**Kick-off: AC servo motor with holding brake**

Builders of packaging lines, lifts and small machine tools buy our drives through dealers. They want a matching motor that bolts onto machines already in the field. We need a 1.8 kW, 400 V class AC servo motor with a holding brake and a 17-bit encoder, 4,000 a year.

- **Output:** 11.5 N m continuous at 1,500 rpm in 40 °C still air, 28.7 N m peak, 3,000 rpm top speed.
- **Shaft load:** 1,764 N sideways at the shaft's tip and 588 N along it, either way. Bearing life is 10,000 h at 1,500 rpm with both always on.
- **Brake:** holds 35 N m with the power off and opens on 24 V DC at no more than 1 A. The drive does the normal stopping.
- **Position:** 17 bits a turn over a serial link. A hanging axis must start after power-up without a search move.
- **Mounting, fixed by the machines:** 180 mm square flange; pilot 114.3 mm, 3.2 mm high; four 13.5 mm holes on a 200 mm circle, with M12 bolts fitted from the motor's side. Shaft 35 mm, ending 79 mm from the face, 76 mm usable; key 10 × 8 × 60; M12 thread in its end.
- **Connectors, fixed by the cables that dealers stock:** MS3102A 22-22P (power), 10SL-3P (brake) and 20-29P (encoder), all facing one way, square to the shaft.
- **Room:** 240 mm behind the mounting face; 160 mm from the axis to the top of the capped connectors; otherwise inside the flange's square.
- **Mass:** 22 kg at most.
- **Surroundings:** coolant and swarf. IP67 with plugs on, except at the shaft, which may face gearbox oil.
- **Service:** a dealer can change the encoder without taking out rotor or brake.

We machine, grind, wind, paint, assemble and test in house. Regular suppliers cover forgings, sheet metal, castings, plastics, rubber, extrusions, powder metal, stampings, springs, heat treatment, plating and electronics.

---

**What sizes the motor**

The rated point is 11.5 N m × 157 rad/s = 1.8 kW. The side load at the tip sizes the front bearing and the bearing span. The 240 mm length limits the winding.

**1. Short coils on twelve teeth**

The rotor is 95 mm across its magnets, whose two rows are 42 mm long together. Rated torque asks for a shear stress of 11.5 / (2 × 0.000298 m³) = 19 kPa at its surface, which is reasonable without a fan.

A distributed winding would run smoothly. Its end turns must span a pole pitch of about 48 mm, so they would stand some 25 mm out at each end. Coils on single teeth need 10.3 mm. The extra 15 mm at each end would be copper that adds heat but no torque, and at the rear it would push brake and encoder back. I choose twelve slots and eight poles.

- Each tooth has 235 turns of 0.58 mm wire, with four coils in parallel per phase. At an estimated 0.82 mWb per tooth, torque is 1.5 × 4 × 235 × 0.00082 × 0.966 × √2 × 7.4 A = 11.7 N m. The 0.966 is what the offset of the magnet rows leaves.
- At 3,000 rpm the same flux gives about 286 V between phases, which leaves the drive room on a 380 V supply.
- Twelve slots and eight poles cog every 15°. Two magnet rows offset by 7.5° cancel the main part. Both rotor cores are the same sintered piece, one turned over.
- The magnetic gap is 1.0 mm. A fibre band over the 16 magnets leaves 0.7 mm clear.

**2. A rear bearing inside the brake**

The bearing centres lie 21 and 148 mm behind the face. The tip load puts 1,764 × 227 / 127 = 3,150 N on the front bearing and 1,390 N on the rear.

The front one is a 6209 (33 kN): (33 / 3.15)³ million turns is about 12,700 h at 1,500 rpm. The thrust, with the rear washer's 120 N, is under a quarter of the radial load and does not shorten this.

Putting the rear bearing straight behind the winding, with the brake behind it, cuts the span to about 90 mm. The front bearing then carries 3,720 N and lasts 7,700 h, which is too short. So the rear 6206 sits in a boss inside the ring-shaped brake.

The front bearing is held both ways by shaft collar, circlip, flange shoulder and a screwed retainer. The rear one slides against a wave washer, because the aluminium frame grows more than the shaft. An O-ring stops its outer ring from creeping.

**3. Two friction faces for a 24 V coil**

Six springs of 239 N clamp a disc between two plates. At a mean radius of 50.7 mm and a friction of 0.3 they hold 2 × 0.3 × 1,434 × 0.0507 = 43.6 N m.

One face would need 35 / (0.3 × 0.0507) = 2,300 N for the target. The coil pulls an estimated 2,000 N when hot and 10% short of volts, so one face loses.

The air gap is 0.2 mm. Spacers and pressure plate are ground to ±0.01 and the disc to ±0.02, so a new gap lies between 0.16 and 0.24 mm before coatings and bending.

**4. An encoder with its own bearings**

A disc fixed straight to the shaft would be shorter. However, 0.01 mm of bearing play at the 17 mm track radius is 121 seconds of arc, or 12 counts of a 17-bit turn. The disc therefore runs in two small preloaded bearings, and a flat spring keeps the unit from turning while it follows the shaft.

The disc has 512 lines, each divided by 256. Its pole tracks tell the drive where to start with the brake shut.

A zero stored on each motor would have to be stored again after an encoder change, and if a dealer forgot, a hanging load could drop or run away when the brake opens. So every encoder, first or replacement, is to have its zero set at the works, on a master that fills the hub's slot and the coupling's outer holes. Every rotor is to be magnetised with a north pole at its keyway. On test, direct current pulls the rotor onto phase U, and the encoder must then read zero within 2°. The preset zero isn't in the model yet: there, the test still stores one on each motor. That must change before release.

On the shaft's pin the hub can turn 0.075 mm either way at 8.3 mm radius, or 0.52°. The coupling can shift 0.2 mm on its screws at 35 mm, or 0.33°. A replacement can thus differ from the first encoder by 2 × 0.85 = 1.7°, and be 3.7° off in all. With four pole pairs that is 15 electrical degrees, which costs 3% of the torque. Until the index has passed, the pole tracks alone can add 30°; that leaves 71% of the torque at the same current, still in the right direction. An encoder fitted half a turn round shows the same electrical angle.

**5. An aluminium body that leaves room for the bolts**

Frame and brake housing hold about 2.5 kg of aluminium by estimate. Iron would add about 4 kg to the 19 kg budget and pass 22 kg.

The frame is an extruded 6063-T6 section, 95 mm long and finned on its sides. Frame and brake housing are cut back at their corners, so the nearest metal is 12.7 mm from an M12 bolt's centre and a 24 mm washer fits.

The frame is shrunk onto the stack with 0.25 mm of interference. That grip distorts the finned section, so end faces and spigot seats are cut afterwards, true to the stator's bore.

**6. Keeping coolant out**

- Two O-rings of 2 mm cord lie in 1.55 mm deep glands at the frame's ends.
- Gaskets close the encoder cover, the connector box and the receptacles. Outside screws whose holes lead in have bonded seals.
- The shaft seal turns its spring side to the gearbox oil. Grease between its lips lets it run dry.

**7. Leads**

Three 1.5 mm² leads rise from a ring-shaped wiring board, whose buried copper joins the twelve coils. Frame and connector box each have an earth lead. The brake and encoder leads end in keyed plugs. The encoder's leads have a loop, so the cover can come off before the plug is pulled.

**How the pieces are made at 4,000 a year**

- *Die-cast A380:* flange, brake housing, encoder cover and connector box. They need draft, even walls and 0.6 mm of stock on machined faces.
- *Stamped M400-50A:* 84 laminations a motor, welded in grooves on the rim.
- *Moulded PBT-GF30 V0:* 24 identical insulator shells.
- *Sintered steel:* two rotor cores, whose ribs place the magnets.
- *Turned:* shaft and brake hub in C45; brake body in S235; spacers, balance rings and encoder parts.
- *Laser-cut:* retainer, brake plates and encoder coupling. The brake plates are then ground.
- *Die-cut NBR:* cover and box gaskets.
- *Others:* extruded frame, coiled brake springs, two etched boards.
- *Bought:* bearings, seals, magnets, friction disc, brake coil, code disc, receptacles and fasteners.

**Assembly**

1. Weld the stack, fit shells and slot papers, wind, solder on the wiring board and varnish.
2. Shrink on the frame, then machine its ends.
3. Build the rotor, band it and magnetise it in a fixture that holds the shaft by its output keyway. Add brake hub, bearings and flange.
4. Guide the rotor into the stator and bolt up the flange.
5. Build the brake round a centring mandrel and screw it into its housing. Slide the housing on with the brake shut, and turn the shaft until the spline drops in.
6. Fit the encoder and close the cover.
7. Fit leads, connector box and receptacles. Test, and store the encoder's zero (or check it, once it is preset), then add caps, key and labels.

To change the encoder, a dealer removes four cover screws, the plug, one hub screw (through the board) and two coupling screws. Rotor and brake stay in place. With a preset zero, only the machine's home position has to be taught again; until then the encoder's zero must be stored too, with the load taken off.

**Check against the brief**

| Target | Verdict |
|---|---|
| 11.5 N m continuous | to be tested: 11.7 N m worked out, heating unproven |
| 28.7 N m peak | to be tested, at about 20 A |
| 3,000 rpm | 286 V of a 380 V supply; the winding's own voltage drop has to be worked out, and heating tested |
| 10,000 h under shaft load | met: front 12,700 h, rear (19.5 kN) 30,700 h |
| Brake 35 N m | met: 43.6 N m at a friction of 0.3, and 39 N m with springs 10% weak |
| 24 V, 1 A | current met: 18.5 W, 0.77 A; opening when hot to be tested |
| 17 bits, start without search | resolution met: 512 × 256 = 131,072; start met: the pole tracks leave at least 71% of the torque; accuracy to be tested |
| Mounting and connectors | met: pilot 114.3 × 3.2, holes 13.5 on 200, shaft 35 × 79, key 10 × 8 × 60, M12; the three receptacles named, all facing up |
| 240 mm behind face | met: 216.9 mm |
| 160 mm above axis | met: 143.4 mm over the cap |
| 180 mm square | met: flange 180, frame 179, brake housing 179.9 mm |
| 22 kg | budget 19 kg, to be weighed |
| IP67 | to be tested |
| Encoder change | met for rotor and brake, which stay in place; open for the zero, until it is preset (within 3.7°) |

**Weak spots that stay open**

- The brake should open up to a gap of about 0.30 mm, an estimate to be tested. That leaves 0.06 to 0.14 mm for wear, so it is a holding brake with few emergency stops in it. How many it must take is still to be asked of the buyers; more would need spacers matched to each disc, or a stronger coil.
- At the widest new gap, hot and short of volts, the coil's estimated 1,700 N is close to the 1,575 N of springs at their upper limit. Unless tests show more pull, the springs must come down to about 215 N each, which still hold 35 N m when 10% weak.
- The winding has no temperature sensor, so the drive must guard it by current. The heating test has to show that its overload limit suits this winding; if not, a sensor must go in, on free pins of the encoder receptacle.

design.py (build123d, millimetres) builds the pieces and their assembly, and ends with product, the parts list, where each made piece names the folder of its shop programs. Its other words: bodies: what moves as one, the first standing still; joins: how the copies of a body hold; joints: a tree, each at 0 in the pose drawn; after: joints that move first; stops: copies that meet at the end of a range; springs: their two ends; cables: drawn only; order: each copy with the way it comes from, and how far; show: about six seconds of the product at work; stands: false if it is held, hung or bolted down; mounted: what a wall, door or bench holds; in_place: wound, tied or threaded where it sits; carries: the load of its use; yearly: how many are made in a year; spec: the ratings, loads, sizes and flows of such a product; drives: what moves each axis; tools: tool points with their payload; tolerances: datums, sizes and fits that matter, by piece. Part 1 of 3:

FILE: design.py
"""AC servo motor, 1.8 kW, 400 V class, 180 mm flange, with holding brake and 17-bit encoder."""

import math
from functools import cache

from build123d import *


# Pieces on the shaft's line are drawn with z toward the rear and y up. A station (..._AT) is a distance behind the mounting face.
STOCK = 0.6  # machining stock on the die castings
DRAFT = 1.5
LEAD_IN = 0.5
PLAY = 0.04  # off the diameter of a spigot
TAP_DRILL = {2.5: 2.05, 3: 2.5, 4: 3.3, 5: 4.2, 6: 5.0, 10: 8.5, 12: 10.2}
PITCH = {2.5: 0.45, 3: 0.5, 4: 0.7, 5: 0.8, 6: 1.0, 10: 1.5, 12: 1.75}
CLEARANCE = {2.5: 2.9, 3: 3.4, 4: 4.5, 5: 5.5, 6: 6.6, 10: 11}
CORD, GLAND_DEPTH, GLAND_WIDTH, GLAND_LAND = 2, 1.55, 2.7, 2.2  # O-rings on the spigots
O_RINGS = (156, 158)  # their bores as bought; the grooves stretch them by 2.5 and 2.8%
RAMP = (1, 2.2)  # lead-in for an O-ring, 25 degrees: its mouth is 1.1 wider than the ring
SPIGOT_LENGTH, COVER_SPIGOT = 8, 6
GASKET, GASKET_GAP = 1.0, 0.85  # as cut, and as squeezed
BOX_GASKET, BOX_GASKET_GAP = 2.0, 1.55  # its seats on frame and brake housing are both milled from the bore
SCREW_SEAL = (5.7, 9, 1)  # bonded seal for M5: bore, outside, thickness

# Flange: the 180 mm servo flange, with a 114.3 pilot and four holes for M12 on a 200 circle
FLANGE, FLANGE_CORNER, FLANGE_THICK = 180, 25, 18
AXIS_HEIGHT = FLANGE / 2
MOUNT_CIRCLE, MOUNT_HOLE = 200, 13.5
PILOT, PILOT_HEIGHT, PILOT_RECESS = 114.3, 3.2, 76
FACE_RECESS = (61, 77, 1)  # inner radius, outer radius, depth
PILOT_GROOVE = (53.5, 55.7, 1.2)
PILOT_POCKET = (41, 50.5, 4.7)
PILOT_POCKET_ANGLE, PILOT_POCKET_SPAN = 19.5, 29  # degrees from an axis to its middle, and across it
BOLT_CIRCLE, BOLT_ANGLE, BOLT_SINK, BOLT_SINK_DEPTH = 184, 30, 17.5, 10.5
RETAINER_CIRCLE, RETAINER_SINK, RETAINER_SCREW_AT = 96, 9.5, 5.5
FLANGE_WEB, FLANGE_SUMP, FLANGE_HUB, FLANGE_RIB = 6, 3.5, 94, 5  # behind the pilot the web's back lies deeper
FLANGE_RIM, FLANGE_LAND, FLANGE_BOSSES = 3.2, 83.2, (22, 23)  # its back is cored between a rim, the spigot's land, and bosses round the mounting holes and the bolts
SEAL, SEAL_AT = (45, 62, 8), 1  # DIN 3760: bore, outside, width
FRONT_BEARING, FRONT_BEARING_AT, BEARING_SHOULDER = (45, 85, 19), 11.5, 78  # 6209
RETAINER_AT = FRONT_BEARING_AT + FRONT_BEARING[2]
RETAINER = (76, 108, 5)
FLANGE_HUB_END = RETAINER_AT - 0.15  # the bearing stands proud, so the retainer clamps it
RETAINER_SINK_DEPTH = PILOT_HEIGHT + RETAINER_SCREW_AT + SCREW_SEAL[2]

# Frame
FRAME_END = 113
FRAME_LENGTH = FRAME_END - FLANGE_THICK
FRAME_FLAT, FRAME_BLOCK, FRAME_ROUND = 89.5, 54.5, 87  # half the size over the flats, half a flat's width, radius in the corner reliefs
RELIEF_FOOT = 55.7  # where a relief's wall meets the round
FIN_PITCH, FIN_GAP, FIN_GAPS, FIN_DEPTH, FIN_ROOT = 7.5, 4.6, 14, 12.5, 86
TOP_GROOVE = (31, 2.4, 1.6)  # from the middle, width, depth
REED_PITCH, REED_DEPTH = 2.6, 0.2  # fine ribbing in the corner reliefs
FRAME_CORE, FRAME_NECK, FRAME_BORE = 161, 162.5, 165  # as extruded, and as bored in front of the stator and round it
FRAME_FRONT_BORE, FRAME_REAR_BORE, SEAT_DEPTH = 163, 165.5, 8.5  # the spigots' seats, cut with the stator in: its grip pulls the finned frame out of round
SEAT_STOCK = 0.8  # the extrusion's top stands so high between its grooves, and is milled flat for the box
FRONT_BOLT, REAR_BOLT, BOLT_THREAD = 25, 60, 21  # lengths of M10
LOCK_WASHER = (11, 16, 2.5)  # DIN 7980 for M10, pressed flat
LEAD_HOLE, LEAD_HOLE_AT = 22, 94
EARTH_SCREW = (64.5, 5.5)  # station, and to the side
DOWEL, DOWEL_LENGTH, DOWEL_PLACE = 4, 12, (22, 85)

# Stator: twelve slots
SLOTS, SHEET, SHEETS = 12, 0.5, 84
STACK, STACK_AT = SHEET * SHEETS, 47
# The frame is shrunk on at 170 C. It outgrows the steel by 1.9 um/K, so 0.11 of the fit is left with the frame at 100 C and the stack at 108 C: over 600 N m of grip
STATOR, STATOR_BORE = FRAME_BORE + 0.25, 97
RIM_GROOVE, RIM_GROOVES, GUIDE_SCREW_AT = (4.2, 2.6), 4, 74  # width and depth, each behind a tooth: three take the stack's weld seams, and the top one slides over the guide screw
TOOTH, TOOTH_NECK, TOOTH_ROOT, SLOT_MOUTH, TOOTH_TIP = 14, 52, 71.5, 3, 1.6
TOOTH_ANGLES = [k * 360 / SLOTS for k in range(SLOTS)]
SHELL_WALL, SHELL_CAP, SHELL_CHEEK, SHELL_INNER, SHELL_OUTER = 1.2, 2, 10.5, 24, 37
SHELL_TAPER, SLOT_PAPER = 0.2, (12, 0.13)  # the paper lies in the hollow that the shells' taper leaves, and laps their joint: width, thickness
COIL_BUILD, COIL_BEND = (4.2, 8.3), 1.5  # thickness at the tooth's neck and root, which leaves 3.6 for the winding needle; inside radius
TERMINAL, TERMINAL_RADIUS, TERMINAL_ANGLE = (1.2, 10), 74, 180 / SLOTS / 2  # two pins for each coil, to either side of its tooth
POST, POST_HEIGHT, POST_FLOOR, WIRE_SLOT = 4, 7.5, 3, 1.6
WIRING, WIRING_AT = (122, 162, 1.6), STACK_AT + STACK + SHELL_CHEEK  # the board that joins the coils: bore, outside, thickness
PHASE_RADIUS, PHASE_ANGLES, PHASE_HOLE, TERMINAL_HOLE = 76, (75, 105, 90), 1.9, 1.5  # where the leads of U, V and W are soldered in

# Shaft: 35 x 79 with a DIN 6885 key and an M12 end hole
SHAFT_END, SHAFT_LENGTH, SHAFT_USABLE = 35, 79, 76
END_THREAD, TAIL_THREAD = 25, 10
OUTPUT_KEY, OUTPUT_KEYWAY, KEY_OUT = (10, 8, 60), (5, 65.5), 9  # width, height, length; depth, length; as shipped it stands out so far
TAPE, TAPE_AT = (12, 0.4), -51
COLLAR, CORE_SEAT, HUB_SEAT, TAIL = 54, 48, 40, 12
CORE_KEY, CORE_KEYWAY = (14, 9, 32), (5.5, 3.8)  # depth in the shaft and in the hub
HUB_KEY, HUB_KEYWAY = (12, 8, 20), (5, 3.3)
CIRCLIP, CIRCLIP_SLOT, CIRCLIP_SINK = 1.75, 1.85, 2.5  # DIN 471 for 40 and 45
REAR_BEARING, REAR_BEARING_AT = (30, 62, 16), 140  # 6206
WAVE_WASHER = (52.3, 61.6, 0.7, 2.8)  # bore, outside, sheet, working height (5.5 free)
NECK, NECK_END, TAIL_END = 20, 164, 181
DRIVE_PIN, DRIVE_PIN_AT, DRIVE_PIN_TIP = (2, 6), 167.5, 8.3  # clocks the encoder's hub to the keyways, and so to the poles

# Rotor: eight poles in two rows
POLES, SKEW = 8, 7.5
ROTOR, CORE, BALANCE_RING, BAND = 95, 86, 4, 0.3
MAGNET_WIDTH, MAGNET_EDGE = 31, 1.8
CORE_LENGTH, CORE_RIB, CORE_EDGE = STACK / 2, (1.9, 1.2), (0.5, 0.25)  # one core for each row; width and height of the ribs between its magnets; the bore's chamfer and its land

# Brake housing
HOUSING_LENGTH, HOUSING_PLATE, HOUSING_BLOCK = 56, 3, 56.3
HOUSING_END = FRAME_END + HOUSING_LENGTH
BARREL = (85.3, 83.3, 80, 79.3)  # radii: at the plate, before and behind the step, at the rear
BOSS_LENGTH, BOSS_WIDTH = 40, 25
HOUSING_FINS, HOUSING_FIN = [7.4 * k - 16 for k in range(10)], (3.4, 31)  # their places; thickness and length
FIN_TIP, FIN_CIRCLE = 89.7, 95  # the outer ones are lower, and end on a circle
PAD_WIDTH, PAD_LENGTH, PAD_CUT = 52, 41, 80
BOSS_WALL, BOSS_END, BOSS_LAND = 3.2, 7, 83.6  # the bolts' bosses are hollow from the joint face, outside the spigot's land
BOSS_HOLLOWS = {0: 27.5, 90: 18.6, 180: 18.6, 270: 18.6}  # their widths: the first reaches under the box's seat
PAD_WELL, WELL_MOUTH = ((27, 32), (12, 22.5, 24.3), (82.5, 79.5)), 91.5  # a cross-shaped well under the box, between its screws: its middle, its arms, their floors
HOUSING_ROOM, HOUSING_FLOOR, BEARING_BOSS, NECK_HOLE = 157, 51, 72, 22
HOUSING_RECESS, ENCODER_SEAT = (63, 4.5), 76  # room in front of the encoder, and round it
CREEP_GROOVE = (1.7, 2.6)  # depth and width: an O-ring in it keeps the sliding bearing from turning in its seat

# Brake: 43 N m, springs close it and 24 V opens it
BRAKE, BRAKE_BORE, BRAKE_LENGTH, BRAKE_AT = 148, 75, 26, 131
BRAKE_COIL, COIL_AT, COIL_ENDS, WIRE_WAY = (92, 120, 19), BRAKE_AT + 0.5, (-1, 1), 1.2
BRAKE_CIRCLE, SPRING_ANGLE, SPACER_ANGLE, BRAKE_SCREW_ANGLE = 133, 15, 105, 45
BRAKE_GAP, BRAKE_PLATE, PLATE_BORE, DISC, DISC_THICK = 0.2, 5.8, 76, 120, 8
PLATE_BAND, DISC_BAND = 0.01, 0.02  # plus or minus, on spacers and pressure plate and on the disc: these set the gap
SPRING, SPRING_WIRE, SPRING_COILS, SPRING_FITTED, SPRING_FREE, SPRING_POCKET = 10, 2, 6, 21, 25.5, 10.5  # 239 N each
SPACER, SPACER_BORE, SPACER_NOTCH = 10, 6.4, 10.6
SPACER_LENGTH = BRAKE_GAP + BRAKE_PLATE + DISC_THICK
DISC_AT = BRAKE_AT - SPACER_LENGTH
BRAKE_THREAD, BRAKE_SINK, BRAKE_SINK_DEPTH = 12, 10, 6.2
COIL_SLOT, COIL_NOSE = (9, 10), 69  # the slot for the coil's nose is open to the pole face: width, depth; radius at which the nose carries its socket
MODULE, SPLINE_TEETH, BACKLASH, SPLINE_LEAD = 2, 34, 0.1, (4, 2.3)  # lead-in on the hub's teeth: depth, length
HUB_AT, HUB_LENGTH, HUB_COLLAR = 105, 22, (56, 10)

# Encoder: a unit that runs in bearings of its own, and is kept from turning by a flat spring
COUPLING, COUPLING_THICK, COUPLING_TAB, COUPLING_CIRCLES = (55, 59), 0.5, 5.6, (42, 70)  # its ring; its screws into the base and into the housing
ENCODER_AT = HOUSING_END + COUPLING_THICK
ENCODER, ENCODER_ROOM, ENCODER_FOOT, ENCODER_THREAD = 64, 52, (52, 2), 6.3
ENCODER_BEARING, ENCODER_LIP, ENCODER_SPACER = (17, 26, 5), (23, 1), 4  # 6803; bore and length of the lip before them; the spacer between them
ENCODER_FLOOR = ENCODER_LIP[1] + 2 * ENCODER_BEARING[2] + ENCODER_SPACER
ENCODER_CIRCLE, ENCODER_ANGLE, BOARD_DOWEL = 58, 30, (2, 6)
TRACK, LAMP, LAMP_WAY = 17, (4.7, 6), (23, 4)  # radius of the disc's lines; the lamp; radius and size of its leads' hole
CODE_DISC, CODE_DISC_AT = (16, 40, 1), ENCODER_AT + ENCODER_FLOOR + 3
CODE_HUB_AT, CODE_HUB_SHOULDER, CODE_HUB_FLANGE, CODE_HUB_SINK = 165.5, 19.5, (24, 2), (8, 4.2)
SENSOR, SENSOR_GAP = 0.9, 0.4  # the chip's height, and the air between it and the disc
ENCODER_HEIGHT = CODE_DISC_AT + CODE_DISC[2] + SENSOR_GAP + SENSOR - ENCODER_AT
BOARD, BOARD_HOLES = 1.6, (8.4, 2.7, 2.1)  # holes for the hub's screw, its own screws and the dowels
BOARD_AT = ENCODER_AT + ENCODER_HEIGHT + BOARD
PLUG, PLUG_PITCH, PLUG_PLACE = (3.9, 4.5, 6), 2, 23  # length without its ways, width, height

# Encoder cover
COVER_AT = HOUSING_END + GASKET_GAP
COVER_LENGTH, COVER, COVER_BORE, COVER_WALL, COVER_RIM, COVER_FOOT = 47, 89, 82, 3, 103, 5
COVER_FINS, COVER_FIN_TIP, COVER_RIB_TIP, COVER_RIB, COVER_RIB_LENGTH = (4.2, 12.6, 21), 51, 50, 3.4, 43
COVER_RIB_ANGLES = [90 + 9.5 * (k - 5.5) for k in range(12)]
COVER_SCREW, COVER_EAR, COVER_THREAD = (46.5, 29.5), 5.5, 7.2
COVER_PAD, COVER_PAD_HEIGHT, COVER_PAD_LENGTH, COVER_PORT = 42, 66, 45.5, 30
COVER_PAD_WALL, COVER_PAD_ROOF = 3.5, 5

# Receptacles to MIL-C-5015: station, flange, hole spacing, thread, height over the flange, flange thickness, rear barrel
POWER = (89, 41.3, 31.8, 34.9, 19, 2.4, 31.7)  # MS3102A22-22P
HOLD = (137, 25.4, 18.3, 15.9, 14.3, 2, 15.8)  # MS3102A10SL-3P
SIGNAL = (195, 38.1, 29.4, 31.75, 19, 2.4, 28.6)  # MS3102A20-29P
BARREL_DEPTH, CUP_DEPTH = 7, 11  # under a receptacle's flange
CAP_WALL, CAP_LIFT, CAP_STRETCH, WASHER = 1.1, 0.3, 0.025, 1
LUG = (8, 0.8, 11, 4)  # palm, its thickness, length from the hole, barrel

# Connector box, from the power receptacle's axis
BOX_FRONT, BOX_WAIST, BOX_REAR, BOX_WIDTH, BOX_SKIRT, BOX_WALL = -33, 25, 64, 51, 7, 3
BOX_TOP, BOX_HEIGHT, BOX_STEP_WIDTH, BOX_STEP_HEIGHT = 43, 23, 44, 14
BOX_SCREWS = [(x, y) for x in (30, 60) for y in (-17, 17)]
BOX_PILLAR, BOX_PARTITION, BOX_THREAD = 7.5, (20.5, 27), 10
BOX_LEAD = (3.3, 2.5, 8.5)  # cored leads of the screw holes: diameters and depth
BOX_POCKET = (22.8, 18, 5, 8, 11)  # place, size and depth
BOX_EARTH, BOX_EARTH_BOSS, BOX_EARTH_THREAD, BOX_EARTH_TURN = (-22, -4.5, 8), 8, 7.4, 33  # the boss for the box's own earth lead
PLATE, PLATE_AT, STICKER, FILM = (26, 36), 36.5, (27, 12), 0.3


def polar(radius, angle):
    return (radius * math.cos(math.radians(angle)), radius * math.sin(math.radians(angle)))


def circle_of(diameter, count, first):
    return [polar(diameter / 2, first + k * 360 / count) for k in range(count)]


def square_of(spacing, x=0):
    return [(x + u * spacing / 2, v * spacing / 2) for u in (-1, 1) for v in (-1, 1)]


MOUNTS = circle_of(MOUNT_CIRCLE, 4, 45)
BOLTS = circle_of(BOLT_CIRCLE, 4, BOLT_ANGLE)
RETAINER_SCREWS = circle_of(RETAINER_CIRCLE, 4, 45)
SPRINGS = circle_of(BRAKE_CIRCLE, 6, SPRING_ANGLE)
SPACERS = circle_of(BRAKE_CIRCLE, 3, SPACER_ANGLE)
BRAKE_SCREWS = circle_of(BRAKE_CIRCLE, 3, BRAKE_SCREW_ANGLE)
ENCODER_SCREWS = circle_of(ENCODER_CIRCLE, 3, ENCODER_ANGLE)
BOARD_DOWELS = circle_of(ENCODER_CIRCLE, 2, 0)
COUPLING_INNER, COUPLING_OUTER = circle_of(COUPLING_CIRCLES[0], 2, 0), circle_of(COUPLING_CIRCLES[1], 2, 90)
COVER_SCREWS = [(u * COVER_SCREW[0], v * COVER_SCREW[1]) for u in (-1, 1) for v in (-1, 1)]
BOX_HOLES = square_of(POWER[2]) + BOX_SCREWS
HOLD_OFFSET = HOLD[0] - POWER[0]
BOX_PORTS = [(0, BOX_HEIGHT, POWER[6]), (HOLD_OFFSET, BOX_STEP_HEIGHT, HOLD[6])]  # place, height, barrel
POWER_PINS = square_of(11)
HOLD_PINS = circle_of(5.5, 3, 0)
SIGNAL_PINS = circle_of(16.6, 12, -60) + circle_of(7.6, 5, 0)
TERMINALS = [polar(TERMINAL_RADIUS, a + side * TERMINAL_ANGLE) for a in TOOTH_ANGLES for side in (-1, 1)]  # each coil's start, on its phase, and its end, on the star point
PHASE_PADS = [polar(PHASE_RADIUS, a) for a in PHASE_ANGLES]


def outline(corners, plane=Plane.XY):
    """A face through corners (u, v), rounded where a corner is (u, v, radius)."""
    with BuildSketch() as sketch:
        with BuildLine():
            Polyline(*[c[:2] for c in corners], close=True)
        make_face()
        for radius in {c[2] for c in corners if len(c) > 2}:
            spots = [c[:2] for c in corners if c[2:] == (radius,)]
            fillet([v for v in sketch.vertices() if any(math.dist((v.X, v.Y), s) < 1e-4 for s in spots)], radius)
    return plane * sketch.sketch


def section(corners):
    """A half section (radius, z), to be revolved about z."""
    return outline(corners, Plane.XZ)


def sector(inner, outer, start, end, corner=0):
    with BuildSketch() as sketch:
        with BuildLine():
            ThreePointArc(*[polar(outer, a) for a in (start, (start + end) / 2, end)])
            ThreePointArc(*[polar(inner, a) for a in (start, (start + end) / 2, end)])
            for a in (start, end):
                Line(polar(inner, a), polar(outer, a))
        make_face()
        if corner:
            fillet(sketch.vertices(), corner)
    return sketch.sketch


def slab(x0, x1, width, corner, z):
    with BuildSketch(Plane.XY.offset(z)) as sketch:
        with Locations(((x0 + x1) / 2, 0)):
            RectangleRounded(x1 - x0, width, corner)
    return sketch.sketch


def drill_depth(size, thread):
    """Depth of the tap drill's full diameter under a blind thread."""
    return thread + 2 * PITCH[size]


def tapped(size, thread):
    """A blind tapped hole, from z = 0 down."""
    core, deep = TAP_DRILL[size] / 2, drill_depth(size, thread)
    with BuildPart() as hole:
        revolve(section([(0, 0), (size / 2, 0), (size / 2, -thread), (core, -thread), (core, -deep), (0, -deep - core * math.tan(math.radians(20)))]))
    return hole.part


def spigot(bore, foot, way):
    """The turned outline of a spigot with its O-ring groove, from its foot to its tip."""
    r, root = (bore - PLAY) / 2, bore / 2 - GLAND_DEPTH
    steps = [(r, 0), (r, GLAND_LAND), (root, GLAND_LAND), (root, GLAND_LAND + GLAND_WIDTH), (r, GLAND_LAND + GLAND_WIDTH), (r, SPIGOT_LENGTH - 1), (r - LEAD_IN, SPIGOT_LENGTH)]
    return [(radius, foot + way * z) for radius, z in steps]


def cored(steps, draft=2.5):
    """A core pin for a stepped hole. Each step has the drill's size and two heights, and narrows from the first to the second."""
    slope = math.tan(math.radians(draft))
    corners = [(size / 2 - STOCK / 2 - slope * abs(z - start), z) for size, start, end in steps for z in (start, end)]
    with BuildPart() as pin:
        revolve(section([(0, corners[0][1]), *corners, (0, corners[-1][1])]))
    return pin.part


def facing_up(x, y, z):
    """A place on a piece of the shaft's line whose own z points up."""
    return Location((x, y, z), (-90, 0, 0))


# ---------------------------------------------------------------- housings


def pilot_pocket():
    inner, outer, depth = PILOT_POCKET
    half = PILOT_POCKET_SPAN / 2
    with BuildPart() as pocket:
        loft([Pos(0, 0, -PILOT_HEIGHT - STOCK) * sector(inner, outer, -half, half, 2.5), Pos(0, 0, depth - PILOT_HEIGHT) * sector(inner + 1, outer - 1, 1.3 - half, half - 1.3, 1.5)], ruled=True)
    return pocket.part


def flange_pockets():
    with BuildPart() as pockets:
        with BuildSketch(Plane.XY.offset(FLANGE_THICK + STOCK)):
            RectangleRounded(FLANGE - 2 * FLANGE_RIM, FLANGE - 2 * FLANGE_RIM, FLANGE_CORNER - FLANGE_RIM)
            Circle(FLANGE_LAND, mode=Mode.SUBTRACT)
            for spots, boss in zip((MOUNTS, BOLTS), FLANGE_BOSSES):
                with Locations(*spots):
                    Circle(boss / 2, mode=Mode.SUBTRACT)
            with PolarLocations(MOUNT_CIRCLE / 2, 4, 45):
                Rectangle(2 * FLANGE_BOSSES[0], FLANGE_RIB, mode=Mode.SUBTRACT)
            offset(amount=-1.2)
            offset(amount=1.2)
        extrude(amount=FLANGE_THICK + STOCK - FLANGE_WEB, taper=1.5)
        mirror(about=Plane.XY.offset(FLANGE_THICK + STOCK), mode=Mode.REPLACE)
    return pockets.part


@cache
def flange_casting():
    front, rear, nose = -STOCK, FLANGE_THICK + STOCK, -PILOT_HEIGHT - STOCK
    tip, hub_end = rear + SPIGOT_LENGTH, FLANGE_HUB_END + STOCK
    ring = FRAME_FRONT_BORE / 2
    with BuildPart() as casting:
        with BuildSketch(Plane.XY.offset(front)):
            RectangleRounded(FLANGE, FLANGE, FLANGE_CORNER)
        extrude(amount=rear - front, taper=DRAFT)
        revolve(section([(0, nose), (PILOT / 2 + STOCK - 0.2, nose), (PILOT / 2 + STOCK + 0.1, front), (0, front)]))
        revolve(section([(0, rear), (ring + STOCK + 0.1, rear), (ring + STOCK - 0.2, tip), (0, tip)]))
        # the back is cored out round a ribbed bearing hub
        revolve(section([(FLANGE_HUB / 2 + 0.6, FLANGE_SUMP, 1.5), (PILOT / 2 - 3, FLANGE_SUMP), (PILOT / 2 + 2, FLANGE_WEB), (ring - 4.3, FLANGE_WEB, 1.5), (ring - 3.7, tip), (FLANGE_HUB / 2, tip)]), mode=Mode.SUBTRACT)
        revolve(section([(0, tip), (FLANGE_HUB / 2, tip), (FLANGE_HUB / 2 - 0.3, hub_end), (0, hub_end)]))
        with BuildSketch(Plane.XY.offset(FLANGE_WEB - 3)):
            with Locations(*RETAINER_SCREWS):
                Circle(7)
        extrude(amount=hub_end - FLANGE_WEB + 3, taper=2)
        with BuildSketch(Plane.XY.offset(FLANGE_WEB - 3)):
            with PolarLocations(63, 8, 22.5):
                Rectangle(34, FLANGE_RIB)
        extrude(amount=FLANGE_THICK - FLANGE_WEB + 2, taper=2.5)
        add(flange_pockets(), mode=Mode.SUBTRACT)
        seal, seat = SEAL[1] / 2 - STOCK, FRONT_BEARING[1] / 2 - STOCK
        revolve(section([(0, nose), (PILOT_RECESS / 2, nose), (PILOT_RECESS / 2 - 0.5, SEAL_AT, 1), (seal + 0.2, SEAL_AT), (seal - 0.3, SEAL_AT + SEAL[2] - STOCK), (seal - 1.4, SEAL_AT + SEAL[2] - STOCK),
                         (seal - 1.7, FRONT_BEARING_AT + STOCK), (seal + 2.8, FRONT_BEARING_AT + STOCK), (seal + 3.2, FLANGE_SUMP, 1), (BEARING_SHOULDER / 2 - 0.4, FLANGE_SUMP, 1), (BEARING_SHOULDER / 2, FRONT_BEARING_AT + STOCK),
                         (seat - 0.6, FRONT_BEARING_AT + STOCK, 1), (seat + 0.2, hub_end), (0, hub_end)]), mode=Mode.SUBTRACT)
        for (inner, outer, depth), face in ((FACE_RECESS, 0), (PILOT_GROOVE, -PILOT_HEIGHT)):
            revolve(section([(inner, face - STOCK), (outer, face - STOCK), (outer - 0.3, face + depth), (inner + 0.3, face + depth)]), mode=Mode.SUBTRACT)
        with Locations(*[Rot(0, 0, quarter + side * PILOT_POCKET_ANGLE) for quarter in range(0, 360, 90) for side in (-1, 1)]):
            add(pilot_pocket(), mode=Mode.SUBTRACT)
        add(flange_pins(), mode=Mode.SUBTRACT)
    return casting.part


@cache
def flange_pins():
    """The cored holes, which drills open to size"""
    front, rear, nose = -STOCK, FLANGE_THICK + STOCK, -PILOT_HEIGHT - STOCK
    with BuildPart() as pins:
        with Locations(*MOUNTS):
            add(cored([(MOUNT_HOLE, front, rear)]))
        with Locations(*BOLTS):
            add(cored([(BOLT_SINK, front, BOLT_SINK_DEPTH - STOCK), (CLEARANCE[10], BOLT_SINK_DEPTH - STOCK, rear)]))
        with Locations(*RETAINER_SCREWS):
            add(cored([(RETAINER_SINK, nose, RETAINER_SCREW_AT), (CLEARANCE[5], RETAINER_SCREW_AT, rear)]))
            add(cored([(CLEARANCE[5], FLANGE_HUB_END + STOCK, rear)]))
    return pins.part


FLANGE_FACE = [(PILOT / 2 - 0.4, -PILOT_HEIGHT), (PILOT / 2, -PILOT_HEIGHT + 0.4), (PILOT / 2, 0)]
FLANGE_SEAL_SEAT = [(SEAL[1] / 2 + 0.4, SEAL_AT), (SEAL[1] / 2, SEAL_AT + 1), (SEAL[1] / 2, SEAL_AT + SEAL[2])]
FLANGE_BEARING_SEAT = [(FRONT_BEARING[1] / 2 + LEAD_IN, FLANGE_HUB_END), (FRONT_BEARING[1] / 2, FLANGE_HUB_END - 1), (FRONT_BEARING[1] / 2, FRONT_BEARING_AT), (BEARING_SHOULDER / 2 - 1, FRONT_BEARING_AT), (BEARING_SHOULDER / 2 - 1, FRONT_BEARING_AT - 0.5),
                       (SEAL[1] / 2 - 1.5, FRONT_BEARING_AT - 0.5), (SEAL[1] / 2 - 1.5, SEAL_AT + SEAL[2])]
FLANGE_SPIGOT = spigot(FRAME_FRONT_BORE, FLANGE_THICK, 1)


def make_flange():
    tip = FLANGE_THICK + SPIGOT_LENGTH
    with BuildPart() as flange:
        add(flange_casting())
        revolve(section([(0, -PILOT_HEIGHT), *FLANGE_FACE, (FLANGE, 0), (FLANGE, -10), (0, -10)]), mode=Mode.SUBTRACT)
        revolve(section([(0, SEAL_AT), *FLANGE_SEAL_SEAT, (0, FLANGE_SEAL_SEAT[-1][1])]), mode=Mode.SUBTRACT)
        revolve(section([(FLANGE, FLANGE_THICK), *FLANGE_SPIGOT, (60, tip), (60, FLANGE_HUB_END), *FLANGE_BEARING_SEAT, (0, FLANGE_BEARING_SEAT[-1][1]), (0, 40), (FLANGE, 40)]), mode=Mode.SUBTRACT)
        with Locations(*MOUNTS):
            Hole(MOUNT_HOLE / 2)
        with Locations(*[Location((x, y, 0), (180, 0, 0)) for x, y in BOLTS]):
            CounterBoreHole(CLEARANCE[10] / 2, BOLT_SINK / 2, BOLT_SINK_DEPTH)
        with Locations(*[Location((x, y, -PILOT_HEIGHT), (180, 0, 0)) for x, y in RETAINER_SCREWS]):
            CounterBoreHole(CLEARANCE[5] / 2, RETAINER_SINK / 2, RETAINER_SINK_DEPTH)
    return flange.part


def reeded(start, end, inward):
    """Corners of the fine grooves along a straight wall."""
    a, b = Vector(start), Vector(end)
    along, flanks = (a - b).normalized(), 2 * int((a - b).length / REED_PITCH - 1)
    corners = [b + along * REED_PITCH * k / 2 + Vector(inward) * REED_DEPTH * (k % 2) for k in range(flanks, 0, -1)]
    return [(p.X, p.Y) for p in corners]


@cache
def frame_profile():
    """The extruded section: finned sides, a flat top and bottom, four relieved corners and four screw ports."""
    foot = math.sqrt(FRAME_ROUND**2 - RELIEF_FOOT**2)
    fins = []
    for k in range(FIN_GAPS):
        y = (k - (FIN_GAPS - 1) / 2) * FIN_PITCH
        floor = max(FRAME_FLAT - FIN_DEPTH, math.sqrt(FIN_ROOT**2 - max(abs(y) - FIN_GAP / 2, 0) ** 2))
        if abs(y - BOLTS[0][1]) < 9:
            floor = FRAME_FLAT - 2.2  # shallow over the screw port
        root = 1 if floor > FIN_ROOT else 1.8
        fins += [(FRAME_FLAT, y - FIN_GAP / 2, 1), (floor, y - FIN_GAP / 2, root), (floor, y + FIN_GAP / 2, root), (FRAME_FLAT, y + FIN_GAP / 2, 1)]
    first = math.degrees(math.atan2(RELIEF_FOOT, foot))
    arc = [polar(FRAME_ROUND - REED_DEPTH * (k % 2), first + k * (90 - 2 * first) / 12) for k in range(13)]
    ledge = reeded((FRAME_FLAT, FRAME_BLOCK), (foot, RELIEF_FOOT), (0, -1))
    corner = [(FRAME_FLAT, FRAME_BLOCK, 1.8), *ledge, *arc, *[(y, x) for x, y in reversed(ledge)], (FRAME_BLOCK, FRAME_FLAT, 1.8)]
    middle, width, depth = TOP_GROOVE
    top = [corner for x in (middle, -middle) for corner in ((x + width / 2, FRAME_FLAT, 0.5), (x + width / 2, FRAME_FLAT - depth, 0.5), (x - width / 2, FRAME_FLAT - depth, 0.5), (x - width / 2, FRAME_FLAT, 0.5))]
    half = fins + corner + top + [(-y, x, *r) for x, y, *r in corner]
    with BuildSketch() as profile:
        add(outline(half + [(-x, -y, *r) for x, y, *r in half]))
        with Locations((0, FRAME_FLAT + SEAT_STOCK)):
            RectangleRounded(2 * middle - width, depth + SEAT_STOCK, 0.5, align=(Align.CENTER, Align.MAX))
        Circle(FRAME_CORE / 2, mode=Mode.SUBTRACT)
        with Locations(*BOLTS):
            Circle(TAP_DRILL[10] / 2, mode=Mode.SUBTRACT)
    return profile.sketch


def frame_seat(seat, bore, end, way):
    """The turned outline of a spigot's seat, from the frame's end to the bore behind it."""
    steps = [(seat / 2 + RAMP[0], 0), (seat / 2, RAMP[1]), (seat / 2, SEAT_DEPTH), (bore / 2, SEAT_DEPTH + LEAD_IN)]
    return [(radius, end + way * z) for radius, z in steps]


STATOR_SHOULDER = [(bore / 2, STACK_AT - FLANGE_THICK) for bore in (FRAME_BORE, FRAME_NECK)]
FRAME_FRONT_SEAT, FRAME_REAR_SEAT = frame_seat(FRAME_FRONT_BORE, FRAME_NECK, 0, 1), frame_seat(FRAME_REAR_BORE, FRAME_BORE, FRAME_LENGTH, -1)
FRAME_M4_HOLES = [(y, x - FLANGE_THICK) for x, y in (EARTH_SCREW, (GUIDE_SCREW_AT, 0))]
FRAME_BOX_HOLES = [(y, x - FLANGE_THICK) for x, y in square_of(POWER[2], POWER[0])]


def make_frame():
    with BuildPart() as frame:
        extrude(frame_profile(), FRAME_LENGTH, dir=(0, 0, 1))
        revolve(section([(0, FRAME_LENGTH), *FRAME_REAR_SEAT, *STATOR_SHOULDER, *FRAME_FRONT_SEAT[::-1], (0, 0)]), mode=Mode.SUBTRACT)
        split(bisect_by=Plane.XZ.offset(-FRAME_FLAT))
        with Locations(*[(x, y, z) for x, y in BOLTS for z in (BOLT_THREAD / 2, FRAME_LENGTH - BOLT_THREAD / 2)]):
            Cylinder(10 / 2, BOLT_THREAD, mode=Mode.SUBTRACT)
        with Locations((*DOWEL_PLACE, FRAME_LENGTH)):
            Hole(DOWEL / 2, DOWEL_LENGTH * 2 / 3)
        with Locations(facing_up(0, FRAME_FLAT, LEAD_HOLE_AT - FLANGE_THICK)):
            Hole(LEAD_HOLE / 2, 15)
        with Locations(*[facing_up(x, FRAME_FLAT, z) for x, z in FRAME_BOX_HOLES]):
            Hole(3 / 2, 15)
        with Locations(*[facing_up(x, FRAME_FLAT, z) for x, z in FRAME_M4_HOLES]):
            Hole(4 / 2, 15)
    return frame.part


BRAKE_SEAT = BRAKE_AT + BRAKE_LENGTH - FRAME_END
BEARING_MOUTH = REAR_BEARING_AT - FRAME_END
BEARING_FLOOR = BEARING_MOUTH + REAR_BEARING[2] + WAVE_WASHER[3]
CREEP_RING_AT = REAR_BEARING_AT + REAR_BEARING[2] / 2
HOUSING_BOX_HOLES = [(y, x + POWER[0] - FRAME_END) for x, y in BOX_SCREWS]
WELL_PLACE = Location((0, WELL_MOUTH, sum(z for _, z in HOUSING_BOX_HOLES) / 4), (90, 0, 0))


@cache
def housing_fins(first=-FLANGE):
    """The fins of one side, from that place on; their ends slope down to the barrel."""
    thick, length = HOUSING_FIN
    with BuildPart() as fins:
        for x in [x for x in HOUSING_FINS if x > first]:
            root, tip = math.sqrt((BARREL[2] + 1) ** 2 - (abs(x) + thick / 2) ** 2), min(FIN_TIP, math.sqrt(FIN_CIRCLE**2 - x**2))
            with BuildPart():
                with BuildSketch():
                    with Locations((x, tip - 15)):
                        RectangleRounded(thick, 30, 1.4)
                extrude(amount=BOSS_LENGTH, taper=1)
                end = outline([(0, 0), (tip, 0), (tip, length), (root, BOSS_LENGTH - 1.5), (0, BOSS_LENGTH - 1.5)], Plane.YZ)
                extrude(end, FLANGE / 2, both=True, mode=Mode.INTERSECT)
    return fins.part


def boss_hollow(width):
    with BuildPart() as hollow:
        with BuildSketch(Plane.XY.offset(-STOCK)) as mouth:
            with Locations((BOSS_WALL + 0.3 - HOUSING_BLOCK, FLANGE / 2 - 0.3 - BOSS_WALL)):
                Rectangle(width, FLANGE / 4, align=(Align.MIN, Align.MAX))
            Circle(BOSS_LAND, mode=Mode.SUBTRACT)
            fillet(mouth.vertices(), 1.6)
        extrude(amount=BOSS_LENGTH - BOSS_END + STOCK, taper=1.3)
    return hollow.part


def pad_well():
    """From its mouth at z = 0 to its floors"""
    middle, (near, far, length), floors = PAD_WELL
    with BuildPart() as well:
        with BuildSketch():
            RectangleRounded(*middle, 2)
        extrude(amount=WELL_MOUTH - floors[0], taper=3)
        with BuildSketch():
            with GridLocations(near + far, 0, 2, 1):
                RectangleRounded(far - near, length, 1.2)
        extrude(amount=WELL_MOUTH - floors[1], taper=3)
    return well.part


@cache
def housing_casting():
    front, rear = -STOCK, HOUSING_LENGTH + STOCK
    tip, end, ring, room = front - SPIGOT_LENGTH, rear + COVER_SPIGOT, FRAME_REAR_BORE / 2 + STOCK, HOUSING_ROOM / 2
    with BuildPart() as casting:
        with BuildSketch(Plane.XY.offset(front)):
            RectangleRounded(FLANGE, 2 * HOUSING_BLOCK, 2)
            RectangleRounded(2 * HOUSING_BLOCK, FLANGE, 2)
        extrude(amount=HOUSING_PLATE - front, taper=3)
        revolve(section([(0, tip), (ring - 0.2, tip), (ring + 0.1, front), (FRAME_ROUND + 0.3, front), (FRAME_ROUND, HOUSING_PLATE - 0.5), (BARREL[0], HOUSING_PLATE + 2), (BARREL[1], BOSS_LENGTH - 1, 3), (BARREL[2], BOSS_LENGTH + 3, 2),
                         (BARREL[3], rear, 3), (COVER_BORE / 2 + STOCK + 0.1, rear), (COVER_BORE / 2 + STOCK - 0.2, end), (0, end)]))
        with BuildSketch(Plane.XY.offset(front)):
            for quarter in range(0, 360, 90):
                with Locations(Rot(0, 0, quarter) * Pos(-HOUSING_BLOCK + 0.3 + BOSS_WIDTH / 2, FLANGE / 2 - 17.3)):
                    RectangleRounded(BOSS_WIDTH, 34, 3)
        bosses = extrude(amount=BOSS_LENGTH - front, taper=1, mode=Mode.PRIVATE)
        add(bosses.fillet(1.5, bosses.edges().group_by(Axis.Z)[-1]))
        with PolarLocations(0, 3, 90, 270):
            add(housing_fins())
        add(housing_fins(PAD_WIDTH / 2 + HOUSING_FIN[0]))
        with BuildSketch(Plane.XY.offset(front)):  # seat of the connector box
            with Locations((PAD_WIDTH / 2, FRAME_FLAT - 8.8)):
                RectangleRounded(PAD_WIDTH + 7, 20, 1.5, align=(Align.MAX, Align.CENTER))
        extrude(amount=PAD_LENGTH - front, taper=1)
        # room for the brake round the bearing's boss, and for the encoder's coupling
        boss, seat, neck, pilot = BEARING_BOSS / 2, REAR_BEARING[1] / 2 - STOCK, NECK_HOLE / 2 - STOCK, BRAKE / 2 - STOCK
        recess, floor = HOUSING_RECESS[0] / 2, HOUSING_LENGTH - HOUSING_RECESS[1]
        revolve(section([(0, tip), (room, tip), (room - 1.3, BRAKE_SEAT - 8), (pilot + 0.2, BRAKE_SEAT - 5), (pilot - 0.4, HOUSING_FLOOR, 2), (boss + 0.9, HOUSING_FLOOR, 2), (boss, BEARING_MOUTH - STOCK),
                         (seat + 0.2, BEARING_MOUTH - STOCK), (seat - 0.6, BEARING_FLOOR - STOCK, 1), (neck + 0.2, BEARING_FLOOR - STOCK), (neck - 0.3, floor), (recess - 0.4, floor, 1), (recess, rear),
                         (ENCODER_SEAT / 2 - STOCK - 0.2, rear), (ENCODER_SEAT / 2 - STOCK + 0.3, end), (0, end)]), mode=Mode.SUBTRACT)
        for spots, radius, top in ((BRAKE_SCREWS, 8.5, BRAKE_SEAT - STOCK), (COVER_SCREWS, 5, BRAKE_SEAT + 1.5), (COUPLING_OUTER, 3.8, BEARING_FLOOR + 1)):
            with Locations(*[(x, y, top) for x, y in spots]):
                Cone(radius - 0.4, radius, HOUSING_FLOOR + 0.3 - top, align=(Align.CENTER, Align.CENTER, Align.MIN))
        for quarter, width in BOSS_HOLLOWS.items():
            add(Rot(0, 0, quarter) * boss_hollow(width), mode=Mode.SUBTRACT)
        with Locations(WELL_PLACE):
            add(pad_well(), mode=Mode.SUBTRACT)
        with Locations(*BOLTS):
            add(cored([(CLEARANCE[10], BOSS_LENGTH, BOSS_LENGTH - BOSS_END)]), mode=Mode.SUBTRACT)
        with Locations(*BRAKE_SCREWS):
            add(cored([(BRAKE_SINK, rear, HOUSING_LENGTH - BRAKE_SINK_DEPTH + STOCK), (CLEARANCE[5], HOUSING_LENGTH - BRAKE_SINK_DEPTH + STOCK, BRAKE_SEAT - STOCK)]), mode=Mode.SUBTRACT)
    return casting.part


HOUSING_SPIGOT = spigot(FRAME_REAR_BORE, 0, -1)
HOUSING_TAIL = [((COVER_BORE - PLAY) / 2 - less, HOUSING_LENGTH + z) for less, z in ((0, 0), (0, COVER_SPIGOT - 1), (LEAD_IN, COVER_SPIGOT))]  # a plain pilot
HOUSING_ENCODER_SEAT = [(ENCODER_SEAT / 2 + LEAD_IN, HOUSING_LENGTH + COVER_SPIGOT), (ENCODER_SEAT / 2, HOUSING_LENGTH + COVER_SPIGOT - LEAD_IN), (ENCODER_SEAT / 2, HOUSING_LENGTH)]
HOUSING_BRAKE_SEAT = [(BRAKE / 2, BRAKE_SEAT - 7), (BRAKE / 2, BRAKE_SEAT), (57, BRAKE_SEAT)]
HOUSING_BEARING_SEAT = [(REAR_BEARING[1] / 2 + LEAD_IN, BEARING_MOUTH), (REAR_BEARING[1] / 2 + 0.01, BEARING_MOUTH + 1), (REAR_BEARING[1] / 2 + 0.01, BEARING_FLOOR), (NECK_HOLE / 2, BEARING_FLOOR), (NECK_HOLE / 2, HOUSING_LENGTH)]
DOWEL_DEPTH = 5


def make_brake_housing():
    end = HOUSING_LENGTH + COVER_SPIGOT
    with BuildPart() as housing:
        add(housing_casting())
        revolve(section([(FLANGE, 0), *HOUSING_SPIGOT, (0, -SPIGOT_LENGTH), (0, -10), (FLANGE, -10)]), mode=Mode.SUBTRACT)
        revolve(section([(0, 0), (BRAKE / 2, 0), *HOUSING_BRAKE_SEAT[1:], (57, BEARING_MOUTH), *HOUSING_BEARING_SEAT, (0, HOUSING_LENGTH)]), mode=Mode.SUBTRACT)
        with Locations((0, 0, CREEP_RING_AT - FRAME_END)):
            Cylinder(REAR_BEARING[1] / 2 + CREEP_GROOVE[0], CREEP_GROOVE[1], mode=Mode.SUBTRACT)
        revolve(section([(FLANGE, HOUSING_LENGTH), *HOUSING_TAIL, *HOUSING_ENCODER_SEAT, (0, HOUSING_LENGTH), (0, end + 5), (FLANGE, end + 5)]), mode=Mode.SUBTRACT)
        with Locations((0, FRAME_FLAT + 5, 0)):
            Box(PAD_CUT, 10, 4 * HOUSING_LENGTH, mode=Mode.SUBTRACT)
        with Locations(*BOLTS):
            Hole(CLEARANCE[10] / 2)
        with Locations(*[(x, y, HOUSING_LENGTH) for x, y in BRAKE_SCREWS]):
            CounterBoreHole(CLEARANCE[5] / 2, BRAKE_SINK / 2, BRAKE_SINK_DEPTH, 15)
        with Locations(*[(x, y, HOUSING_LENGTH) for x, y in COVER_SCREWS]):
            add(tapped(4, COVER_THREAD), mode=Mode.SUBTRACT)
        with Locations(*[(x, y, HOUSING_LENGTH) for x, y in COUPLING_OUTER]):
            add(tapped(2.5, ENCODER_THREAD), mode=Mode.SUBTRACT)
        with Locations(*[facing_up(x, FRAME_FLAT, z) for x, z in HOUSING_BOX_HOLES]):
            add(tapped(3, BOX_THREAD), mode=Mode.SUBTRACT)
        with Locations(facing_up(0, FRAME_FLAT, HOLD[0] - FRAME_END)):  # a finger reaches the brake's plug through it
            Hole(LEAD_HOLE / 2, 15)
        with Locations(DOWEL_PLACE):
            Hole((DOWEL + 0.1) / 2, DOWEL_DEPTH)
    return housing.part


COVER_PORT_AT = SIGNAL[0] - COVER_AT
COVER_ROOM = [(0, -STOCK), (COVER_BORE / 2 - STOCK + 0.1, -STOCK), (COVER_BORE / 2 - 1.7, COVER_LENGTH - COVER_WALL, 2.5), (0, COVER_LENGTH - COVER_WALL)]


def cover_port(reach=2):
    """The cored way from the encoder's receptacle into the cover."""
    slope, deep = math.tan(math.radians(4)), COVER_PAD_ROOF + 3
    with BuildPart() as port:
        with Locations(facing_up(0, COVER_PAD_HEIGHT - deep, COVER_PORT_AT)):
            Cone(COVER_PORT / 2 - deep * slope, COVER_PORT / 2 + reach * slope, deep + reach, align=(Align.CENTER, Align.CENTER, Align.MIN))
    return port.part


@cache
def cover_room():
    """The room for the encoder, and the hollow under the receptacle's pad"""
    with BuildPart() as room:
        revolve(section(COVER_ROOM))
        with BuildSketch(Plane.XY.offset(-STOCK)):
            with Locations((0, COVER_PAD_HEIGHT - COVER_PAD_ROOF + 1)):
                RectangleRounded(COVER_PAD - 2 * COVER_PAD_WALL, 40, 2, align=(Align.CENTER, Align.MAX))
        extrude(amount=COVER_PAD_LENGTH - COVER_WALL + STOCK, taper=1.4)
    return room.part


@cache
def cover_casting():
    front = -STOCK
    with BuildPart() as casting:
        revolve(section([(0, front), (COVER_RIM / 2, front), (COVER_RIM / 2 - 0.3, COVER_FOOT), (COVER / 2, COVER_FOOT, 1), (COVER / 2 - 1.2, COVER_LENGTH, 4), (0, COVER_LENGTH)]))
        with BuildSketch(Plane.XY.offset(front)):
            with Locations(*COVER_SCREWS):
                Circle(COVER_EAR)
        extrude(amount=COVER_FOOT - front, taper=3)
        with BuildSketch(Plane.XY.offset(front)):
            with Locations(*[(0, side * y) for y in COVER_FINS for side in (-1, 1)]):
                RectangleRounded(2 * COVER_FIN_TIP, COVER_RIB, 1.5)
        extrude(amount=COVER_RIB_LENGTH - front, taper=1)
        for angle in [-a for a in COVER_RIB_ANGLES] + [a for a in COVER_RIB_ANGLES if abs(a - 90) > 35]:
            with BuildSketch(Plane.XY.offset(front)):
                with Locations(Rot(0, 0, angle) * Pos(COVER_RIB_TIP - 6, 0)):
                    RectangleRounded(12, COVER_RIB, 1.5)
            extrude(amount=COVER_RIB_LENGTH - front, taper=1)
        with BuildSketch(Plane.XY.offset(front)):
            with Locations((0, COVER_PAD_HEIGHT - 16.8)):
                RectangleRounded(COVER_PAD, 36, 2)
        extrude(amount=COVER_PAD_LENGTH - front, taper=1)
        add(cover_room(), mode=Mode.SUBTRACT)
        add(cover_port(), mode=Mode.SUBTRACT)
    return casting.part


COVER_MOUTH = [(COVER_BORE / 2 + LEAD_IN, 0), (COVER_BORE / 2, 1.2), (COVER_BORE / 2, COVER_SPIGOT + 1), (COVER_BORE / 2 - 1.5, COVER_SPIGOT + 2.5)]
COVER_PAD_HOLES = [(y, x) for x, y in square_of(SIGNAL[2], COVER_PORT_AT)]


def make_encoder_cover():
    with BuildPart() as cover:
        add(cover_casting())
        revolve(section([(FLANGE, 0), *COVER_MOUTH, (0, COVER_MOUTH[-1][1]), (0, -5), (FLANGE, -5)]), mode=Mode.SUBTRACT)
        with Locations((0, COVER_PAD_HEIGHT + 5, 0)):
            Box(2 * COVER_PAD, 10, 4 * COVER_LENGTH, mode=Mode.SUBTRACT)
        with Locations(*COVER_SCREWS):
            Hole(CLEARANCE[4] / 2, COVER_FOOT + 1)
        with Locations(*[facing_up(x, COVER_PAD_HEIGHT, z) for x, z in COVER_PAD_HOLES]):
            Hole(3 / 2, COVER_PAD_ROOF + 1)
    return cover.part


def make_cover_gasket():
    with BuildPart() as gasket:
        with BuildSketch():
            Circle(COVER_RIM / 2)
            with Locations(*COVER_SCREWS):
                Circle(COVER_EAR)
                Circle(CLEARANCE[4] / 2, mode=Mode.SUBTRACT)
            with Locations((0, COVER_PAD_HEIGHT)):
                RectangleRounded(COVER_PAD, 30, 2, align=(Align.CENTER, Align.MAX))
            Circle(COVER_BORE / 2 + LEAD_IN, mode=Mode.SUBTRACT)
            with Locations((0, COVER_PAD_HEIGHT - COVER_PAD_ROOF + 1)):
                RectangleRounded(COVER_PAD - 2 * COVER_PAD_WALL, 30, 2, align=(Align.CENTER, Align.MAX), mode=Mode.SUBTRACT)
        extrude(amount=GASKET)
    return gasket.part

@cache
def box_rooms():
    """One room for the phases and one for the brake's leads, less the pillars round the screws"""
    top, low, wall = BOX_TOP / 2, -STOCK, BOX_WALL
    front, rear = BOX_PARTITION
    with BuildPart() as rooms:
        loft([slab(BOX_FRONT + wall, front, BOX_WIDTH - 2 * wall, 2, low), slab(BOX_FRONT + wall + 0.5, front - 0.5, BOX_WIDTH - 2 * wall - 1, 2, BOX_SKIRT - 1),
              slab(-top, front - 1.5, BOX_TOP - 2 * wall + 1, 2, BOX_HEIGHT - 3.5)], ruled=True)
        loft([slab(rear, BOX_REAR - wall, BOX_WIDTH - 2 * wall - 2, 2, low), slab(rear + 0.7, BOX_REAR - wall - 0.7, BOX_STEP_WIDTH - 2 * wall + 1, 2, BOX_STEP_HEIGHT - 4)], ruled=True)
        for x, y in BOX_HOLES:
            to_wall = 0 if x < 0 else -3 if x == BOX_SCREWS[0][0] else 3
            with BuildSketch(Plane.XY.offset(BOX_HEIGHT - 3)):
                with Locations((x + to_wall, y + math.copysign(6, y))):
                    RectangleRounded(BOX_PILLAR + 2 * abs(to_wall), BOX_PILLAR + 12, 3.5)
            extrude(amount=-BOX_HEIGHT, taper=1.5, mode=Mode.SUBTRACT)
        with BuildSketch(Plane.XY.offset(BOX_HEIGHT - 3)):
            with Locations((BOX_EARTH[0] - 5, BOX_EARTH[1])):
                SlotCenterToCenter(10, BOX_EARTH_BOSS + 1)
        extrude(amount=BOX_EARTH[2] + 3 - BOX_HEIGHT, taper=2.5, mode=Mode.SUBTRACT)
        with BuildSketch(Plane.XY.offset(low)):  # pockets between the pillars keep the walls even
            with Locations(*[(BOX_POCKET[0], side * BOX_POCKET[1]) for side in (-1, 1)]):
                RectangleRounded(*BOX_POCKET[2:4], 1.5)
        extrude(amount=BOX_POCKET[4], taper=3)
    return rooms.part


@cache
def box_casting():
    top, low = BOX_TOP / 2, -STOCK
    with BuildPart() as casting:
        loft([slab(BOX_FRONT, BOX_WAIST, BOX_WIDTH, 3, low), slab(BOX_FRONT + 0.3, BOX_WAIST - 0.3, BOX_WIDTH - 0.6, 3, BOX_SKIRT), slab(-top, top, BOX_TOP, 3, BOX_HEIGHT)], ruled=True)
        loft([slab(top - 8, BOX_REAR, BOX_WIDTH - 2, 4, low), slab(top - 8, BOX_REAR - 0.3, BOX_WIDTH - 2.6, 4, BOX_SKIRT), slab(top - 8, BOX_REAR - 0.6, BOX_STEP_WIDTH, 4, BOX_STEP_HEIGHT)], ruled=True)
        add(box_rooms(), mode=Mode.SUBTRACT)
        for x, height, barrel in BOX_PORTS:
            with Locations((x, 0, height - 2.5)):
                Cone(barrel / 2 + 0.7, barrel / 2 + 0.3, 5, mode=Mode.SUBTRACT)
        wide, narrow, deep = BOX_LEAD
        with Locations(*[(x, y, low + deep / 2) for x, y in BOX_HOLES], *[Location((x, y, BOX_HEIGHT - deep / 2), (180, 0, 0)) for x, y in square_of(POWER[2])]):
            Cone(wide / 2, narrow / 2, deep, mode=Mode.SUBTRACT)
    return casting.part


def make_connector_box():
    with BuildPart() as box:
        add(box_casting())
        split(bisect_by=Plane.XY)
        with Locations(*BOX_HOLES):
            Hole(CLEARANCE[3] / 2)
        with Locations(*square_of(HOLD[2], HOLD_OFFSET)):
            Hole(3 / 2)
        with Locations(Location(BOX_EARTH, (180, 0, 0))):
            add(tapped(4, BOX_EARTH_THREAD), mode=Mode.SUBTRACT)
    return box.part


def both_sides(corners):
    return [(x, -y, r) for x, y, r in corners] + corners[::-1]


GASKET_OUTLINE = both_sides([(BOX_FRONT, BOX_WIDTH / 2, 3), (BOX_WAIST - 2, BOX_WIDTH / 2, 3), (BOX_WAIST, BOX_WIDTH / 2 - 1, 3), (BOX_REAR + 1, BOX_WIDTH / 2 - 1, 4)])
GASKET_WINDOWS = [both_sides([(BOX_FRONT + 3.5, 11, 2), (-10, 11, 2), (-6, 16, 2), (10, 16, 2), (12, 11.5, 2), (BOX_PARTITION[0], 10, 2)]), both_sides([(HOLD_OFFSET - 12.5, 12.5, 10), (HOLD_OFFSET + 12.5, 12.5, 10)])]


def make_box_gasket():
    with BuildPart() as gasket:
        with BuildSketch():
            add(outline(GASKET_OUTLINE))
            for window in GASKET_WINDOWS:
                add(outline(window), mode=Mode.SUBTRACT)
            with Locations(*BOX_HOLES):
                Circle(CLEARANCE[3] / 2, mode=Mode.SUBTRACT)
        extrude(amount=BOX_GASKET)
    return gasket.part


def make_bearing_retainer():
    bore, outside, thick = RETAINER
    with BuildPart() as retainer:
        with BuildSketch():
            Circle(outside / 2)
            Circle(bore / 2, mode=Mode.SUBTRACT)
        extrude(amount=thick)
        with Locations(*RETAINER_SCREWS):
            Hole(5 / 2)
    return retainer.part


# ---------------------------------------------------------------- stator


def turned(point, angle):
    """A point (across a tooth, along it) of the tooth that stands at that angle."""
    x, y = polar(1, angle)
    return (point[1] * x + point[0] * y, point[1] * y - point[0] * x, *point[2:])


def slot_outline(angle):
    """The slot between the teeth at this angle and the next, open into the bore."""
    half = 180 / SLOTS
    tip = [turned((-SLOT_MOUTH / 2 * side, STATOR_BORE / 2 + rise), angle + half) for side, rise in ((-1, -2), (-1, TOOTH_TIP), (1, TOOTH_TIP), (1, -2))]
    flank = lambda side, a: [turned((side * TOOTH / 2, TOOTH_NECK, 0.3), a), turned((side * TOOTH / 2, TOOTH_ROOT, 0.3), a)]
    return [*tip[:2], *flank(-1, angle), (*polar(TOOTH_ROOT / math.cos(math.radians(half)), angle + half), 0.3), *flank(1, angle + 2 * half)[::-1], *tip[2:]]


GROOVE_OUTLINE = [(x * RIM_GROOVE[0] / 2, STATOR / 2 + y, 0.3) for x, y in ((-1, -RIM_GROOVE[1]), (1, -RIM_GROOVE[1]), (1, 0.6), (-1, 0.6))]


def make_lamination():
    with BuildPart() as lamination:
        with BuildSketch():
            Circle(STATOR / 2)
            Circle(STATOR_BORE / 2, mode=Mode.SUBTRACT)
            with PolarLocations(0, SLOTS):
                add(outline(slot_outline(TOOTH_ANGLES[0])), mode=Mode.SUBTRACT)
            with PolarLocations(0, RIM_GROOVES):
                add(outline(GROOVE_OUTLINE), mode=Mode.SUBTRACT)
        extrude(amount=SHEET)
    return lamination.part


def shell_liner(side, shrink, z):
    """The channel that lines one flank of a tooth; the tooth stands along y."""
    near, far, wall = TOOTH / 2 + shrink, TOOTH / 2 + SHELL_WALL - shrink, SHELL_WALL - shrink
    low, high, inner, outer = TOOTH_NECK + shrink, TOOTH_ROOT - shrink, SHELL_INNER / 2 - shrink, SHELL_OUTER / 2 - shrink
    corners = [(near, low, 0.4), (inner, low), (inner, TOOTH_NECK + wall), (far, TOOTH_NECK + wall), (far, TOOTH_ROOT - wall), (outer, TOOTH_ROOT - wall), (outer, high), (near, high, 0.4)]
    return outline([(side * x, *rest) for x, *rest in corners], Plane.XY.offset(z))


POSTS = [polar(TERMINAL_RADIUS, 90 + side * TERMINAL_ANGLE) for side in (-1, 1)]


def make_insulator_shell():
    low, high = TOOTH_NECK + SHELL_WALL, TOOTH_ROOT - SHELL_WALL
    with BuildPart() as shell:
        for side in (-1, 1):
            loft([shell_liner(side, 0, 0), shell_liner(side, SHELL_TAPER, 0.1 - STACK / 2)], ruled=True)
        with BuildSketch(Plane.XZ.offset(-TOOTH_NECK)):
            add(outline([(-TOOTH / 2 - SHELL_WALL, 0), (TOOTH / 2 + SHELL_WALL, 0), (TOOTH / 2 + SHELL_WALL, SHELL_CAP, COIL_BEND), (-TOOTH / 2 - SHELL_WALL, SHELL_CAP, COIL_BEND)]))
        extrude(amount=TOOTH_ROOT - TOOTH_NECK, dir=(0, 1, 0))
        with BuildSketch():
            with Locations((0, low)):
                Rectangle(SHELL_INNER, 1.6, align=(Align.CENTER, Align.MAX))
            with Locations((0, high)):
                Rectangle(SHELL_OUTER, 1.6, align=(Align.CENTER, Align.MIN))
        extrude(amount=SHELL_CHEEK, taper=1)
        with BuildSketch():  # posts for the terminal pins; the coil's ends reach them through slots in the cheek
            with Locations(*POSTS):
                Circle(POST / 2)
            with Locations(*[(x, y - POST / 3) for x, y in POSTS]):
                Rectangle(POST * 0.8, POST / 2)
        extrude(amount=POST_HEIGHT, taper=1)
        with BuildSketch(Plane.XY.offset(POST_HEIGHT)):
            with Locations(*[(x, high) for x, _ in POSTS]):
                Rectangle(WIRE_SLOT, POST)
        extrude(amount=SHELL_CHEEK, taper=-2, mode=Mode.SUBTRACT)
        with Locations(*[(x, y, POST_HEIGHT) for x, y in POSTS]):
            Hole((TERMINAL[0] - 0.01) / 2, POST_HEIGHT - POST_FLOOR)
    return shell.part


def make_coil():
    width, length = TOOTH + 2 * SHELL_WALL, STACK + 2 * SHELL_CAP
    ends = (TOOTH_NECK + SHELL_WALL, TOOTH_ROOT - SHELL_WALL)
    with BuildPart() as coil:
        for y, build in zip(ends, COIL_BUILD):
            with BuildSketch(Plane.XZ.offset(-y)):
                RectangleRounded(width + 2 * build, length + 2 * build, COIL_BEND + build)
        loft(ruled=True)
        with BuildSketch(Plane.XZ):
            RectangleRounded(width, length, COIL_BEND)
        extrude(amount=-STATOR / 2, mode=Mode.SUBTRACT)
    return coil.part
